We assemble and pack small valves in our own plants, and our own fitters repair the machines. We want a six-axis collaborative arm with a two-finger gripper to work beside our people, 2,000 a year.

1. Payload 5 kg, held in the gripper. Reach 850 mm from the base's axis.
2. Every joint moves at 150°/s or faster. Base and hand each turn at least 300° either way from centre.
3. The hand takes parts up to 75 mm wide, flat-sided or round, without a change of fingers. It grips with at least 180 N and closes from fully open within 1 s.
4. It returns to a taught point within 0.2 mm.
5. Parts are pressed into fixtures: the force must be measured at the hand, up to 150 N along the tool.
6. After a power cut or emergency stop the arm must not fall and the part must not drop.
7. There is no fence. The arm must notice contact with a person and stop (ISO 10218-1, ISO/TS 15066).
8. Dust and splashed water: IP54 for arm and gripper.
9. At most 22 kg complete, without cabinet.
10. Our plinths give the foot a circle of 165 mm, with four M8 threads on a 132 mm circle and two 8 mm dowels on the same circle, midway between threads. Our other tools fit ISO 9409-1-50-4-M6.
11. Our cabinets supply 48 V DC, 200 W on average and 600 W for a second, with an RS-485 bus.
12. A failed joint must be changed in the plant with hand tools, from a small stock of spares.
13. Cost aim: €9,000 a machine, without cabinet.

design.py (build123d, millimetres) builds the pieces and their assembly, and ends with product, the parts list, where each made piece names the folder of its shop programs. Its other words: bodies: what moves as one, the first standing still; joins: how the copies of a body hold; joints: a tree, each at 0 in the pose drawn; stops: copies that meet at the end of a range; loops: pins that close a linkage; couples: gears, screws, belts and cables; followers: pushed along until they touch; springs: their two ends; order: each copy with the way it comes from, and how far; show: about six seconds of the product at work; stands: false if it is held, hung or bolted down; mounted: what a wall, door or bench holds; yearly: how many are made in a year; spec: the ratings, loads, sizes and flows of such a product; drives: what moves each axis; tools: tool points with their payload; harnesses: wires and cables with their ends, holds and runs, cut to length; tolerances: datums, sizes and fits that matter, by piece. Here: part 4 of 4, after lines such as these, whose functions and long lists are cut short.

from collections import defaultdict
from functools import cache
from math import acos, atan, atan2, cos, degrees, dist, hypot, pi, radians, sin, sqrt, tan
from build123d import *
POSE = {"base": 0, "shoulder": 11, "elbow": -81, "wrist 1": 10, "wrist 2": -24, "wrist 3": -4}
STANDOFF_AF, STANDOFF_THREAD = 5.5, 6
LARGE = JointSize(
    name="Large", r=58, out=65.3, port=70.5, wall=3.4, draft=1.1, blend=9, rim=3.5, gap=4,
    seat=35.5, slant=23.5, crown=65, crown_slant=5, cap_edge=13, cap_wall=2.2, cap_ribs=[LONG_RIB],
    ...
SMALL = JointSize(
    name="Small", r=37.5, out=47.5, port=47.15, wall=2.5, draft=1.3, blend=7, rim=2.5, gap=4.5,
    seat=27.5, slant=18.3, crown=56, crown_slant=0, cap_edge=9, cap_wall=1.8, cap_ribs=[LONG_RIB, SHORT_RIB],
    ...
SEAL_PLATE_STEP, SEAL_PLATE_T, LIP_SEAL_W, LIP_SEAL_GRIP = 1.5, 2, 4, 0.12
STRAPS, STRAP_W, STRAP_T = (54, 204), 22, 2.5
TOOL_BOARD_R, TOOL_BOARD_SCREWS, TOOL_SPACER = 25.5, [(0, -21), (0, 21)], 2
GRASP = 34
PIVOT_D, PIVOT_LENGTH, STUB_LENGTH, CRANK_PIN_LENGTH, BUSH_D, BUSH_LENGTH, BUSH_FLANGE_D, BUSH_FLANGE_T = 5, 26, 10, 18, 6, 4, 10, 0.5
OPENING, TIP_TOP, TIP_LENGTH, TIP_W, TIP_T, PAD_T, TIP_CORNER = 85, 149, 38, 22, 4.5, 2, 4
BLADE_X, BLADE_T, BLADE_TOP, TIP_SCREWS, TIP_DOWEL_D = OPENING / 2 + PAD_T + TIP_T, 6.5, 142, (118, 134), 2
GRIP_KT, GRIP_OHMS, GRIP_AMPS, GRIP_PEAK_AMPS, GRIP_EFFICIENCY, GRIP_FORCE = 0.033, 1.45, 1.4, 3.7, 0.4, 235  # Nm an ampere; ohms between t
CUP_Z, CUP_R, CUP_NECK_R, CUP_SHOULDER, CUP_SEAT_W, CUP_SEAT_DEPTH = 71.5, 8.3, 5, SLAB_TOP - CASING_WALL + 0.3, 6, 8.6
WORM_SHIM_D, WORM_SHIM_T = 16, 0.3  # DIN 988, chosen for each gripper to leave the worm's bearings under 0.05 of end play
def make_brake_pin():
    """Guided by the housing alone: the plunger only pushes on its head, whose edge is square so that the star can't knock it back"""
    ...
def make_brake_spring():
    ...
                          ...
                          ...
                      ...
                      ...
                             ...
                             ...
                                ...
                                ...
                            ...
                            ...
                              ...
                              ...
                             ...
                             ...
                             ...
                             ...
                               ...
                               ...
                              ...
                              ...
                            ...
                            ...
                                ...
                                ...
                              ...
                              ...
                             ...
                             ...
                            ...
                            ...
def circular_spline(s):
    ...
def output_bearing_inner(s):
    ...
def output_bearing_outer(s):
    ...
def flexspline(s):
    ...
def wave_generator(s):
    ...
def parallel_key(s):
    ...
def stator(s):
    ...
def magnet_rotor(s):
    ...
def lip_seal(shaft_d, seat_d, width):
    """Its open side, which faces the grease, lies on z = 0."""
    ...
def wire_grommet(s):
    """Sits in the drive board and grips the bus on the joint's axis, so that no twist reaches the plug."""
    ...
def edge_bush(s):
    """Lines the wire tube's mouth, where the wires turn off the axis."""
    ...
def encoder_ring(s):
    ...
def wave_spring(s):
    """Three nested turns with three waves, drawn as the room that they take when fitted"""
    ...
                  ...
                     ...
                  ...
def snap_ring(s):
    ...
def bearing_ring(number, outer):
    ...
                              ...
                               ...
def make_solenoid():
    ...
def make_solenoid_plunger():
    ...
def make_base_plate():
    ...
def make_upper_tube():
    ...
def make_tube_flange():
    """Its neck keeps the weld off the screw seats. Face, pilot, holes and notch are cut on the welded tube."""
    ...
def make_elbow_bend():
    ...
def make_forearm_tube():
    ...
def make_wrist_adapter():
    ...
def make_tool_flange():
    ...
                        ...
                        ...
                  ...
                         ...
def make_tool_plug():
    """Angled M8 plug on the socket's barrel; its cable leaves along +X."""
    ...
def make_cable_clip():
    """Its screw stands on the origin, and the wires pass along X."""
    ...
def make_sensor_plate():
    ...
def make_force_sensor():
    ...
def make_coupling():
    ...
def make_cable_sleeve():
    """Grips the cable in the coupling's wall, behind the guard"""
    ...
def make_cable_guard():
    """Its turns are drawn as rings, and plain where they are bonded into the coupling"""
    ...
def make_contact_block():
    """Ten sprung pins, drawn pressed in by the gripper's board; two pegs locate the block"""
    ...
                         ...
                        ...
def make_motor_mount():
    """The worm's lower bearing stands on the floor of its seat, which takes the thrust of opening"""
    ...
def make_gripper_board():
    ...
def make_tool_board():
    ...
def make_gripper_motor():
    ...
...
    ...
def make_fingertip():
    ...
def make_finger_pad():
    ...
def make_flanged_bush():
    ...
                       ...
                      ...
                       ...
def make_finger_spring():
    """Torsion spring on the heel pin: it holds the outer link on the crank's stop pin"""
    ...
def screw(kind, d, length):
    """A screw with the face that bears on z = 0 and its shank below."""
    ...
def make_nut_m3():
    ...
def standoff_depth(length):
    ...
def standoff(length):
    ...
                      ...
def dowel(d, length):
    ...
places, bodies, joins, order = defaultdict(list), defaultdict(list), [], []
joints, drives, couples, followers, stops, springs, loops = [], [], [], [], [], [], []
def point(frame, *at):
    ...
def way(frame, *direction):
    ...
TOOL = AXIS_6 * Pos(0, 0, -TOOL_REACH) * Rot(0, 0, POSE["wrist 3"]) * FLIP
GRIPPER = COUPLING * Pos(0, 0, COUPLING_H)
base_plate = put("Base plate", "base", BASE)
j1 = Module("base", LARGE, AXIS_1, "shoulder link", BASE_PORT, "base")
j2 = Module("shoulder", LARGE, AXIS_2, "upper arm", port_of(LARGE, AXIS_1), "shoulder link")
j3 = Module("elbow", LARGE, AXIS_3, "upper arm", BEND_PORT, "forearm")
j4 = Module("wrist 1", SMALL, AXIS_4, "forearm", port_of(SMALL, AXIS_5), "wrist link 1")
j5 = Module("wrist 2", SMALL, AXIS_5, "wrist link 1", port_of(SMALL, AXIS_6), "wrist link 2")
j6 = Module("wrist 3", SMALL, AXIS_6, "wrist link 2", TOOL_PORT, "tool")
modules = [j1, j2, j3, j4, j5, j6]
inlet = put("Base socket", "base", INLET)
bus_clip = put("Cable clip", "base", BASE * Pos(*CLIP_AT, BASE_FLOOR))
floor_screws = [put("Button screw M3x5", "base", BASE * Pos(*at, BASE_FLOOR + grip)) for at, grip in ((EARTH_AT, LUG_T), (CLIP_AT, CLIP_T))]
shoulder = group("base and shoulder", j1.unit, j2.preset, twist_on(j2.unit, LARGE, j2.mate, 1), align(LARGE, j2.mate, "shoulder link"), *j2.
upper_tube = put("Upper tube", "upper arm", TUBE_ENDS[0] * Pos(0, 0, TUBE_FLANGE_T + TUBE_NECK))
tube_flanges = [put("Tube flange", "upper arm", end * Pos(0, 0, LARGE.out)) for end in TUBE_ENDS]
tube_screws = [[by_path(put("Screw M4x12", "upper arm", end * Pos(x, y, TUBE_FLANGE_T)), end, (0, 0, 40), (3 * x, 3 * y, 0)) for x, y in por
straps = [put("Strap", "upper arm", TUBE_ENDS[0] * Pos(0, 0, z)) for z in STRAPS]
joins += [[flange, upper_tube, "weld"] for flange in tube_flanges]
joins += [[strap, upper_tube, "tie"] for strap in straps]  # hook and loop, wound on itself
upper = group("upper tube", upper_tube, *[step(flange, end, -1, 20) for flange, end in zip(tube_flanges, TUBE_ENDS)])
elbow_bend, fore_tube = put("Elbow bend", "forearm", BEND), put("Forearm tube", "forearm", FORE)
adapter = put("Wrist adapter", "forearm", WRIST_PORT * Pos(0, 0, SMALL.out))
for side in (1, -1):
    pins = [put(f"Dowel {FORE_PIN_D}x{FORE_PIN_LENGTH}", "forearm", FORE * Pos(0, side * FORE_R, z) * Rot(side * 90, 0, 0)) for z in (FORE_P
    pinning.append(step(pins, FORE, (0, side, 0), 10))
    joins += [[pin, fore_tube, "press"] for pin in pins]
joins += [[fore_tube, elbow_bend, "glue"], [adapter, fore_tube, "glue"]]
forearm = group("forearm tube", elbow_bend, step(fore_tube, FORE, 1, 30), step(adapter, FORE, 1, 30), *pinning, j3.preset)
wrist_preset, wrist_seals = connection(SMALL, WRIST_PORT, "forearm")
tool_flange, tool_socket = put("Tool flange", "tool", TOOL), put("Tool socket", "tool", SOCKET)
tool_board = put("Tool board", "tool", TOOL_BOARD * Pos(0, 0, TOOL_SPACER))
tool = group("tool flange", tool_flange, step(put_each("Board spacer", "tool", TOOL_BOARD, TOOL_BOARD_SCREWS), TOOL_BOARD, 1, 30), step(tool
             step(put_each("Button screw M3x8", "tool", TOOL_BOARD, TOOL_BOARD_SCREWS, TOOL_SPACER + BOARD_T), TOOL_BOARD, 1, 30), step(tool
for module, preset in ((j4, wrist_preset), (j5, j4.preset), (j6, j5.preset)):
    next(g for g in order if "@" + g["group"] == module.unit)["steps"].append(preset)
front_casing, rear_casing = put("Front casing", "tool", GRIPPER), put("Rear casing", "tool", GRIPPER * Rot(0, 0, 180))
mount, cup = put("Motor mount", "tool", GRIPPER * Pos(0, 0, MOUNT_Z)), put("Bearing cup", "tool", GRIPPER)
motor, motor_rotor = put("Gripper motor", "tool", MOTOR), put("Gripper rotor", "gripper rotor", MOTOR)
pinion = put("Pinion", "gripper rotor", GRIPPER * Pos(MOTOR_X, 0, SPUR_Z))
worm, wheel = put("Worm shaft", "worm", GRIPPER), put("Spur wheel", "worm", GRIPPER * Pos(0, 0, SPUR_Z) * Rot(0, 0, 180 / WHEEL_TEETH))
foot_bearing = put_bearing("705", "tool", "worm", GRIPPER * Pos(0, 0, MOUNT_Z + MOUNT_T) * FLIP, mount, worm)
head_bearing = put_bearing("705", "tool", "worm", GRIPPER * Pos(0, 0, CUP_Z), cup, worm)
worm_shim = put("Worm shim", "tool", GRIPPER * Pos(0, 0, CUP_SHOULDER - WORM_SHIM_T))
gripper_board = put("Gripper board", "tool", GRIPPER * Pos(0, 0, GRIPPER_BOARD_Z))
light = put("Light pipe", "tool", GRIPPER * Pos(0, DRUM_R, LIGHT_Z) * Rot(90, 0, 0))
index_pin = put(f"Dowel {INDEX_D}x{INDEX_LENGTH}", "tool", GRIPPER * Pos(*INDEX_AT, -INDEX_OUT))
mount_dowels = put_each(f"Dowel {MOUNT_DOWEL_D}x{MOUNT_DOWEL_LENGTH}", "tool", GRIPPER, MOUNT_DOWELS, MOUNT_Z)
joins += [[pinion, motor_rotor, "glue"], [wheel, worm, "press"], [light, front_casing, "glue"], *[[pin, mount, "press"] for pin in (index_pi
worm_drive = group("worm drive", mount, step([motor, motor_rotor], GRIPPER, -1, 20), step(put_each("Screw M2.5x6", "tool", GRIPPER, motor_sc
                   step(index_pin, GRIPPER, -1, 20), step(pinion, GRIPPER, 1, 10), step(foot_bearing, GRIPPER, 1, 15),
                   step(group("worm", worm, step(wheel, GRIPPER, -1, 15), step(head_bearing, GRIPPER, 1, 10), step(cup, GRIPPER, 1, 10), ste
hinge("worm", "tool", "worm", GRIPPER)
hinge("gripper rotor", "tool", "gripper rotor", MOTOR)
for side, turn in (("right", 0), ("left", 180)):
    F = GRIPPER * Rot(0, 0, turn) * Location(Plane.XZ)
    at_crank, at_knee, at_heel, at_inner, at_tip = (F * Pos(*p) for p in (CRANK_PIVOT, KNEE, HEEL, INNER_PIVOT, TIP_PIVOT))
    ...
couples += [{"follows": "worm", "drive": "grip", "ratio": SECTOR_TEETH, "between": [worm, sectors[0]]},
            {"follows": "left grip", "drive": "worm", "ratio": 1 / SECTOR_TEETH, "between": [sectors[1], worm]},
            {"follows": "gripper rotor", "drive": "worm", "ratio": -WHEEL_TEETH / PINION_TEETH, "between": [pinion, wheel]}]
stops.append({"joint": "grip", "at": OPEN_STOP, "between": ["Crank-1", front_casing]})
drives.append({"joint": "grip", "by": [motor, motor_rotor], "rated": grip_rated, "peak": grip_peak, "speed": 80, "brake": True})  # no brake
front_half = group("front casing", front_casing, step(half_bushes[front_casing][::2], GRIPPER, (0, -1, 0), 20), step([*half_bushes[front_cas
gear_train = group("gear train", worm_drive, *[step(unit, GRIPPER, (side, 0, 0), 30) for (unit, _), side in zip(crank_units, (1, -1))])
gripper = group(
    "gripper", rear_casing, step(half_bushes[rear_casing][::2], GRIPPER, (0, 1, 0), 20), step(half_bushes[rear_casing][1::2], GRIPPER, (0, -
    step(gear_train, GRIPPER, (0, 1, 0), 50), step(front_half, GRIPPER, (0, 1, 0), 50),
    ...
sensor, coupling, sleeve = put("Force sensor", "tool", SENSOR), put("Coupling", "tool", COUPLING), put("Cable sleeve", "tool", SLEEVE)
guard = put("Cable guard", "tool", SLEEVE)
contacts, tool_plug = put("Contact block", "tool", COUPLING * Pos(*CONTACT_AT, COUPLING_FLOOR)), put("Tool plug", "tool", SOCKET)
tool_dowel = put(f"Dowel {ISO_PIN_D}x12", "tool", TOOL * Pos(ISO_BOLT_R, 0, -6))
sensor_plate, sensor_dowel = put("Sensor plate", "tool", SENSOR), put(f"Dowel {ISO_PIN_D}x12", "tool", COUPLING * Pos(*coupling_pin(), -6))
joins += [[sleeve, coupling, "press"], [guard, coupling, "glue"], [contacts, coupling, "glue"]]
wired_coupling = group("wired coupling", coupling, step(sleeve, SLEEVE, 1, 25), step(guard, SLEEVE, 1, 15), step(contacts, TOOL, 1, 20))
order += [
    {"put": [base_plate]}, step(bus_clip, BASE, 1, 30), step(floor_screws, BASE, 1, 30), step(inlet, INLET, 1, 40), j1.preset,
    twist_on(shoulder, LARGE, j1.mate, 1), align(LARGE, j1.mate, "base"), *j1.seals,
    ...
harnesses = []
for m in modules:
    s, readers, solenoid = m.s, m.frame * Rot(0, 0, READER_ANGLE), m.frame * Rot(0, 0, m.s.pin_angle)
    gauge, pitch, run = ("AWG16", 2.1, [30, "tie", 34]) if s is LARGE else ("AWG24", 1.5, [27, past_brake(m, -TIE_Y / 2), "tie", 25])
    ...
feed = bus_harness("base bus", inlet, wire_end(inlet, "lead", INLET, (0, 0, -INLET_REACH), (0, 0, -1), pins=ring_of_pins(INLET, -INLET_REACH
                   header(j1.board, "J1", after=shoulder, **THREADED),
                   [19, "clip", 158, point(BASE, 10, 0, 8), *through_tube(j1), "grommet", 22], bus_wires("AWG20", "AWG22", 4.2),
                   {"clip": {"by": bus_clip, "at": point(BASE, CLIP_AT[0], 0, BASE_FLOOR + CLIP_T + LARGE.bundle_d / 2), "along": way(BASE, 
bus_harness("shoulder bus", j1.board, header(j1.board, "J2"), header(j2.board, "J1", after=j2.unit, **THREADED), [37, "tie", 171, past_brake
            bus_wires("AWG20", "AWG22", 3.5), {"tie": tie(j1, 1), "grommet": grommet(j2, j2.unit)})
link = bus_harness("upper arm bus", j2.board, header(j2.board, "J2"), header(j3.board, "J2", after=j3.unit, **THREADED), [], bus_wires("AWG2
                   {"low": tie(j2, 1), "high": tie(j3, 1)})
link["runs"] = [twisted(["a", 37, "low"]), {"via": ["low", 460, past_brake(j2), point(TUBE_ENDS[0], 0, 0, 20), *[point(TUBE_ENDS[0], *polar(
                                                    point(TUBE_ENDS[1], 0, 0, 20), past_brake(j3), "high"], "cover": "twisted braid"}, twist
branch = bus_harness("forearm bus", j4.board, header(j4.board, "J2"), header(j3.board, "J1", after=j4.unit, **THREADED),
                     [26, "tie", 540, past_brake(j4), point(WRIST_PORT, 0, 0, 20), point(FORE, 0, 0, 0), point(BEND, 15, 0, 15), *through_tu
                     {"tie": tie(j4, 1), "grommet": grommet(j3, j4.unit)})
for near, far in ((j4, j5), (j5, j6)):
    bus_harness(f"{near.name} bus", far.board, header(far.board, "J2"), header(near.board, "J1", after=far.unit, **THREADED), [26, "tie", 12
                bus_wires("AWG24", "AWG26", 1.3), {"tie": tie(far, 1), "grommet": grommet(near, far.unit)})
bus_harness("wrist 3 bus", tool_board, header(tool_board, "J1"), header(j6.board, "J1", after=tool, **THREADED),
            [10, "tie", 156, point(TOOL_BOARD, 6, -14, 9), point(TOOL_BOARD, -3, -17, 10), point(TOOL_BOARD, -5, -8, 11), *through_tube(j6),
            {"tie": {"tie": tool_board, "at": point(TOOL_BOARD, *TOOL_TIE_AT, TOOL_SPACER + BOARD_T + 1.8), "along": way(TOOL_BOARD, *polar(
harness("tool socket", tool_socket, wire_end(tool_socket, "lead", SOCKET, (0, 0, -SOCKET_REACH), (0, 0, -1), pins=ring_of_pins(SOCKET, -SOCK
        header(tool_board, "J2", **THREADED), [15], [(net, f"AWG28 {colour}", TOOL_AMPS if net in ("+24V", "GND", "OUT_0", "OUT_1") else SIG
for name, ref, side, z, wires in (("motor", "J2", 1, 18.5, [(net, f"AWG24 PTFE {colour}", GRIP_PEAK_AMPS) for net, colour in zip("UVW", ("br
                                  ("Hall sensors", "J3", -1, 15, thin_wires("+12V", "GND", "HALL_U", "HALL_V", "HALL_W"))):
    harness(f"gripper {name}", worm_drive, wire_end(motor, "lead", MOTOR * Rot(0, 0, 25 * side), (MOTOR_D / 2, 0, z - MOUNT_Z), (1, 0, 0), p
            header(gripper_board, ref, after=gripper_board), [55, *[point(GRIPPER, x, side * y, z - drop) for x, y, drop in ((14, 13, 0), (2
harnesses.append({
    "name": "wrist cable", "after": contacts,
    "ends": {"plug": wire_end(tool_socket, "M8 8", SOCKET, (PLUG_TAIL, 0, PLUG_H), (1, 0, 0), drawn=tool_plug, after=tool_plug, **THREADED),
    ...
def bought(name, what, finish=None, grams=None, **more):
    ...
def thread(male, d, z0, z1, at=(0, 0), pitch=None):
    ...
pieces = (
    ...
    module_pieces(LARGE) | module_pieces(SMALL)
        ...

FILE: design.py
    | bought("Cap screw", "button head sealing screw M3x6, with an O-ring under its head", "steel", material="stainless steel 304", threads=[thread(True, 3, 0, -6)]) | bought("Nut M3", "ISO4032 M3")
    | bought("Light pipe", "light pipe 3 mm", "clear", material="PC") | bought("Board spacer", f"nylon spacer 3.2x6x{TOOL_SPACER}", "white plastic", material="PA6")
    | bought("Pivot bush", f"polymer plain bush {PIVOT_D}x{BUSH_D}x{BUSH_LENGTH}", "dark grey plastic", material="acetal (POM)")
    | bought("Flanged bush", f"polymer flanged bush {PIVOT_D}x{BUSH_D}x{BUSH_LENGTH}", "dark grey plastic", material="acetal (POM)")
    | bought("Worm shim", f"shim ring DIN 988 {2 * CUP_NECK_R}x{WORM_SHIM_D}x{WORM_SHIM_T}", "steel", material="spring steel")
    | bought("Strap", f"hook and loop strap {STRAP_W} mm", "black fabric", material="fabric"))
for race in ("outer", "inner"):
    for number in ("6805", "6803"):
        pieces |= bought(f"Bearing {number} {race}", f"BEARING {number}")
    pieces |= bought(f"Bearing 705 {race}", "angular contact ball bearing 705, 30 degrees, 5x14x5", "steel", material="bearing steel 100Cr6")  # bears 1.5 kN along its axis; the worm gives 1 kN either way
for name in places:
    kind, _, size = name.rpartition(" ")
    if standard := {"Screw": "ISO4762", "Button screw": "ISO7380", "Set screw": "ISO4026", "Dowel": "ISO2338"}.get(kind):
        pieces |= bought(name, f"{standard} {size}")
    if kind == "Standoff":
        pieces |= bought(name, f"hexagon standoff M3x{size}, male and female", "brass", material="brass C360",
                         threads=[thread(True, 3, 0, -STANDOFF_THREAD), thread(False, 3, int(size), int(size) - standoff_depth(int(size)))])


def copies(name, shape):
    return [place * shape for place in places[name]]


if __name__ == "__main__":
    assembly = Compound(children=[
        *copies("Base plate", make_base_plate()),  # Base plate
        *copies("Large housing", make_large_housing()),  # Large housing
        *copies("Large rotor shaft", make_large_rotor_shaft()),  # Large rotor shaft
        *copies("Large encoder hub", make_large_encoder_hub()),  # Large encoder hub
        *copies("Large output flange", make_large_output_flange()),  # Large output flange
        *copies("Large wire tube", make_large_wire_tube()),  # Large wire tube
        *copies("Large seal plate", make_large_seal_plate()),  # Large seal plate
        *copies("Large brake star", make_large_brake_star()),  # Large brake star
        *copies("Large brake washer", make_large_brake_washer()),  # Large brake washer
        *copies("Brake spring", make_brake_spring()),  # Brake spring
        *copies("Brake pin", make_brake_pin()),  # Brake pin
        *copies("Solenoid", make_solenoid()),  # Solenoid
        *copies("Solenoid plunger", make_solenoid_plunger()),  # Solenoid plunger
        *copies("Large encoder plate", make_large_encoder_plate()),  # Large encoder plate
        *copies("Large tube bush", make_large_tube_bush()),  # Large tube bush
        *copies("Nut M3", make_nut_m3()),  # Nut M3
        *copies("Optical read head", make_optical_read_head()),  # Optical read head
        *copies("Magnetic read head", make_magnetic_read_head()),  # Magnetic read head
        *copies("Large drive board", make_large_drive_board()),  # Large drive board
        *copies("Large cap gasket", make_large_cap_gasket()),  # Large cap gasket
        *copies("Large cap", make_large_cap()),  # Large cap
        *copies("Cap screw", make_cap_screw()),  # Cap screw
        *copies("Large slide ring", make_large_slide_ring()),  # Large slide ring
        *copies("Large flat seal", make_large_flat_seal()),  # Large flat seal
        *copies("Small housing", make_small_housing()),  # Small housing
        *copies("Small rotor shaft", make_small_rotor_shaft()),  # Small rotor shaft
        *copies("Small encoder hub", make_small_encoder_hub()),  # Small encoder hub
        *copies("Small output flange", make_small_output_flange()),  # Small output flange
        *copies("Small wire tube", make_small_wire_tube()),  # Small wire tube
        *copies("Small seal plate", make_small_seal_plate()),  # Small seal plate
        *copies("Small brake star", make_small_brake_star()),  # Small brake star
        *copies("Small brake washer", make_small_brake_washer()),  # Small brake washer
        *copies("Small encoder plate", make_small_encoder_plate()),  # Small encoder plate
        *copies("Small tube bush", make_small_tube_bush()),  # Small tube bush
        *copies("Small drive board", make_small_drive_board()),  # Small drive board
        *copies("Small cap gasket", make_small_cap_gasket()),  # Small cap gasket
        *copies("Small cap", make_small_cap()),  # Small cap
        *copies("Small slide ring", make_small_slide_ring()),  # Small slide ring
        *copies("Small flat seal", make_small_flat_seal()),  # Small flat seal
        *copies("Base socket", make_base_socket()),  # Base socket
        *copies("Upper tube", make_upper_tube()),  # Upper tube
        *copies("Tube flange", make_tube_flange()),  # Tube flange
        *copies("Strap", make_strap()),  # Strap
        *copies("Elbow bend", make_elbow_bend()),  # Elbow bend
        *copies("Forearm tube", make_forearm_tube()),  # Forearm tube
        *copies("Wrist adapter", make_wrist_adapter()),  # Wrist adapter
        *copies("Tool flange", make_tool_flange()),  # Tool flange
        *copies("Tool socket", make_tool_socket()),  # Tool socket
        *copies("Tool board", make_tool_board()),  # Tool board
        *copies("Board spacer", make_board_spacer()),  # Board spacer
        *copies("Front casing", make_front_casing()),  # Front casing
        *copies("Rear casing", make_rear_casing()),  # Rear casing
        *copies("Motor mount", make_motor_mount()),  # Motor mount
        *copies("Bearing cup", make_bearing_cup()),  # Bearing cup
        *copies("Worm shim", make_worm_shim()),  # Worm shim
        *copies("Gripper motor", make_gripper_motor()),  # Gripper motor
        *copies("Gripper rotor", make_gripper_rotor()),  # Gripper rotor
        *copies("Pinion", make_pinion()),  # Pinion
        *copies("Worm shaft", make_worm_shaft()),  # Worm shaft
        *copies("Spur wheel", make_spur_wheel()),  # Spur wheel
        *copies("Gripper board", make_gripper_board()),  # Gripper board
        *copies("Light pipe", make_light_pipe()),  # Light pipe
        *copies("Crank", make_crank()),  # Crank
        *copies("Worm sector", make_worm_sector()),  # Worm sector
        *copies("Outer link", make_outer_link()),  # Outer link
        *copies("Distal phalanx", make_distal_phalanx()),  # Distal phalanx
        *copies("Inner phalanx", make_inner_phalanx()),  # Inner phalanx
        *copies("Fingertip", make_fingertip()),  # Fingertip
        *copies("Finger pad", make_finger_pad()),  # Finger pad
        *copies("Finger spring", make_finger_spring()),  # Finger spring
        *copies("Pivot bush", make_pivot_bush()),  # Pivot bush
        *copies("Flanged bush", make_flanged_bush()),  # Flanged bush
        *copies("Palm pad", make_palm_pad()),  # Palm pad
        *copies("Force sensor", make_force_sensor()),  # Force sensor
        *copies("Sensor plate", make_sensor_plate()),  # Sensor plate
        *copies("Cable clip", make_cable_clip()),  # Cable clip
        *copies("Coupling", make_coupling()),  # Coupling
        *copies("Cable sleeve", make_cable_sleeve()),  # Cable sleeve
        *copies("Cable guard", make_cable_guard()),  # Cable guard
        *copies("Contact block", make_contact_block()),  # Contact block
        *copies("Tool plug", make_tool_plug()),  # Tool plug
        *copies("Large stator", stator(LARGE)),  # Large stator
        *copies("Large magnet rotor", magnet_rotor(LARGE)),  # Large magnet rotor
        *copies("Large shaft key", parallel_key(LARGE)),  # Large shaft key
        *copies("Large lip seal", lip_seal(LARGE.land_d, LARGE.lip_seal_d, LIP_SEAL_W)),  # Large lip seal
        *copies("Large front seal", lip_seal(LARGE.tail_d, LARGE.front_seal_d, LARGE.front_seal_w)),  # Large front seal
        *copies("Large wire grommet", wire_grommet(LARGE)),  # Large wire grommet
        *copies("Large edge bush", edge_bush(LARGE)),  # Large edge bush
        *copies("Large flexspline", flexspline(LARGE)),  # Large flexspline
        *copies("Large wave generator", wave_generator(LARGE)),  # Large wave generator
        *copies("Large roller bearing outer", output_bearing_outer(LARGE)),  # Large roller bearing outer
        *copies("Large roller bearing inner", output_bearing_inner(LARGE)),  # Large roller bearing inner
        *copies("Large circular spline", circular_spline(LARGE)),  # Large circular spline
        *copies("Large shim ring", shim_ring(LARGE)),  # Large shim ring
        *copies("Large wave spring", wave_spring(LARGE)),  # Large wave spring
        *copies("Large brake lining", brake_lining(LARGE)),  # Large brake lining
        *copies("Large snap ring", snap_ring(LARGE)),  # Large snap ring
        *copies("Large code disc", code_disc(LARGE)),  # Large code disc
        *copies("Large encoder ring", encoder_ring(LARGE)),  # Large encoder ring
        *copies("Small stator", stator(SMALL)),  # Small stator
        *copies("Small magnet rotor", magnet_rotor(SMALL)),  # Small magnet rotor
        *copies("Small shaft key", parallel_key(SMALL)),  # Small shaft key
        *copies("Small lip seal", lip_seal(SMALL.land_d, SMALL.lip_seal_d, LIP_SEAL_W)),  # Small lip seal
        *copies("Small front seal", lip_seal(SMALL.tail_d, SMALL.front_seal_d, SMALL.front_seal_w)),  # Small front seal
        *copies("Small wire grommet", wire_grommet(SMALL)),  # Small wire grommet
        *copies("Small edge bush", edge_bush(SMALL)),  # Small edge bush
        *copies("Small flexspline", flexspline(SMALL)),  # Small flexspline
        *copies("Small wave generator", wave_generator(SMALL)),  # Small wave generator
        *copies("Small roller bearing outer", output_bearing_outer(SMALL)),  # Small roller bearing outer
        *copies("Small roller bearing inner", output_bearing_inner(SMALL)),  # Small roller bearing inner
        *copies("Small circular spline", circular_spline(SMALL)),  # Small circular spline
        *copies("Small shim ring", shim_ring(SMALL)),  # Small shim ring
        *copies("Small wave spring", wave_spring(SMALL)),  # Small wave spring
        *copies("Small brake lining", brake_lining(SMALL)),  # Small brake lining
        *copies("Small snap ring", snap_ring(SMALL)),  # Small snap ring
        *copies("Small code disc", code_disc(SMALL)),  # Small code disc
        *copies("Small encoder ring", encoder_ring(SMALL)),  # Small encoder ring
        *copies("Bearing 6805 outer", bearing_ring("6805", outer=True)),  # Bearing 6805 outer
        *copies("Bearing 6805 inner", bearing_ring("6805", outer=False)),  # Bearing 6805 inner
        *copies("Screw M4x30", screw("cap", 4, 30)),  # Screw M4x30
        *copies("Screw M4x25", screw("cap", 4, 25)),  # Screw M4x25
        *copies("Standoff 8", standoff(8)),  # Standoff 8
        *copies("Screw M2x6", screw("cap", 2, 6)),  # Screw M2x6
        *copies("Standoff 14", standoff(14)),  # Standoff 14
        *copies("Standoff 17", standoff(17)),  # Standoff 17
        *copies("Standoff 18", standoff(18)),  # Standoff 18
        *copies("Standoff 28", standoff(28)),  # Standoff 28
        *copies("Hex screw M4x12", screw("hex", 4, 12)),  # Hex screw M4x12
        *copies("Bearing 6803 outer", bearing_ring("6803", outer=True)),  # Bearing 6803 outer
        *copies("Bearing 6803 inner", bearing_ring("6803", outer=False)),  # Bearing 6803 inner
        *copies("Screw M3x22", screw("cap", 3, 22)),  # Screw M3x22
        *copies("Screw M3x16", screw("cap", 3, 16)),  # Screw M3x16
        *copies("Hex screw M3x8", screw("hex", 3, 8)),  # Hex screw M3x8
        *copies("Screw M4x12", screw("cap", 4, 12)),  # Screw M4x12
        *copies("Dowel 3x6", dowel(3, 6)),  # Dowel 3x6
        *copies("Button screw M3x8", screw("button", 3, 8)),  # Button screw M3x8
        *copies("Bearing 705 outer", bearing_ring("705", outer=True)),  # Bearing 705 outer
        *copies("Bearing 705 inner", bearing_ring("705", outer=False)),  # Bearing 705 inner
        *copies("Screw M2.5x6", screw("cap", 2.5, 6)),  # Screw M2.5x6
        *copies("Dowel 4x20", dowel(4, 20)),  # Dowel 4x20
        *copies("Dowel 5x18", dowel(5, 18)),  # Dowel 5x18
        *copies("Dowel 3x10", dowel(3, 10)),  # Dowel 3x10
        *copies("Dowel 5x10", dowel(5, 10)),  # Dowel 5x10
        *copies("Dowel 2x10", dowel(2, 10)),  # Dowel 2x10
        *copies("Screw M3x6", screw("cap", 3, 6)),  # Screw M3x6
        *copies("Dowel 5x26", dowel(5, 26)),  # Dowel 5x26
        *copies("Screw M3x12", screw("cap", 3, 12)),  # Screw M3x12
        *copies("Button screw M3x6", screw("button", 3, 6)),  # Button screw M3x6
        *copies("Dowel 6x12", dowel(6, 12)),  # Dowel 6x12
        *copies("Alignment screw M3x16", screw("set", 3, 16)),  # Alignment screw M3x16
        *copies("Button screw M3x16", screw("button", 3, 16)),  # Button screw M3x16
        *copies("Alignment screw M3x12", screw("set", 3, 12)),  # Alignment screw M3x12
        *copies("Screw M6x12", screw("cap", 6, 12)),  # Screw M6x12
        *copies("Screw M5x35", screw("cap", 5, 35)),  # Screw M5x35
        *copies("Set screw M2x4", screw("set", 2, 4)),  # Set screw M2x4
        *copies("Button screw M3x5", screw("button", 3, 5)),  # Button screw M3x5
        *copies("Button screw M4x8", screw("button", 4, 8)),  # Button screw M4x8
        *copies("Dowel 4x30", dowel(4, 30)),  # Dowel 4x30
    ])

product = {
    "name": "Six-axis collaborative arm with two-finger gripper",
    "yearly": 2000,
    "pieces": pieces,
    "bodies": dict(bodies),
    "joins": joins,  # glue is retaining compound in round seats, and epoxy at stators, forearm tube and flat faces
    "joints": joints,
    "stops": stops,
    "loops": loops,
    "couples": couples,
    "followers": followers,
    "springs": springs,
    "drives": drives,
    # The gripper's rated 5 kg, between its pads. With the tool level, that takes wrists 1 and 2 over their gears' mean torque, though not near their peak:
    # for lasting work the arm's 5 kg include the 1.2 kg of sensor and gripper.
    "tools": [{"on": front_casing, "at": point(GRIPPER, 0, 0, TIP_TOP - TIP_LENGTH / 2), "payload_kg": 5}],
    "tolerances": {"together": [["Crank", "Worm sector"]]},
    "harnesses": harnesses,
    "order": order,
    "show": [
        {"move": {"base": -35, "shoulder": -28, "elbow": -14, "wrist 1": -32, "wrist 2": 24, "wrist 3": 30}, "seconds": 1.5},
        {"move": {"grip": GRASP}, "seconds": 0.6},
        {"move": {"base": 10, "shoulder": -10, "elbow": -2, "wrist 1": -4, "wrist 2": 0, "wrist 3": -30}, "seconds": 1.1},
        {"move": {"base": 55, "shoulder": -36, "elbow": -4, "wrist 1": -30, "wrist 2": 24, "wrist 3": -90}, "seconds": 1.2},
        {"move": {"grip": 0}, "seconds": 0.6},
        {"move": {name: 0 for name in POSE}, "seconds": 1.4}],
    "stands": False,
    "mounted": [base_plate],
    "spec": {"grams": 18400 + 300 + 900,  # arm, force sensor, gripper with coupling
             "volts": 48, "watts": 200, "ip": 54,  # of the arm; the gripper's casing is open at the cranks
             "mates": [[base_plate, "PCD 132"], [tool_flange, "PCD 50"]],
             "loads": [{"on": tool_flange, "newtons": 150, "way": [0, 0, -1], "at": point(TOOL, 0, 0, 0)},
                       *[{"on": f"Fingertip-{k + 1}", "newtons": GRIP_FORCE, "way": way(GRIPPER, side, 0, 0), "at": point(GRIPPER, side * (OPENING / 2 + PAD_T), 0, TIP_SCREWS[1])} for k, side in enumerate((1, -1))]]},
}
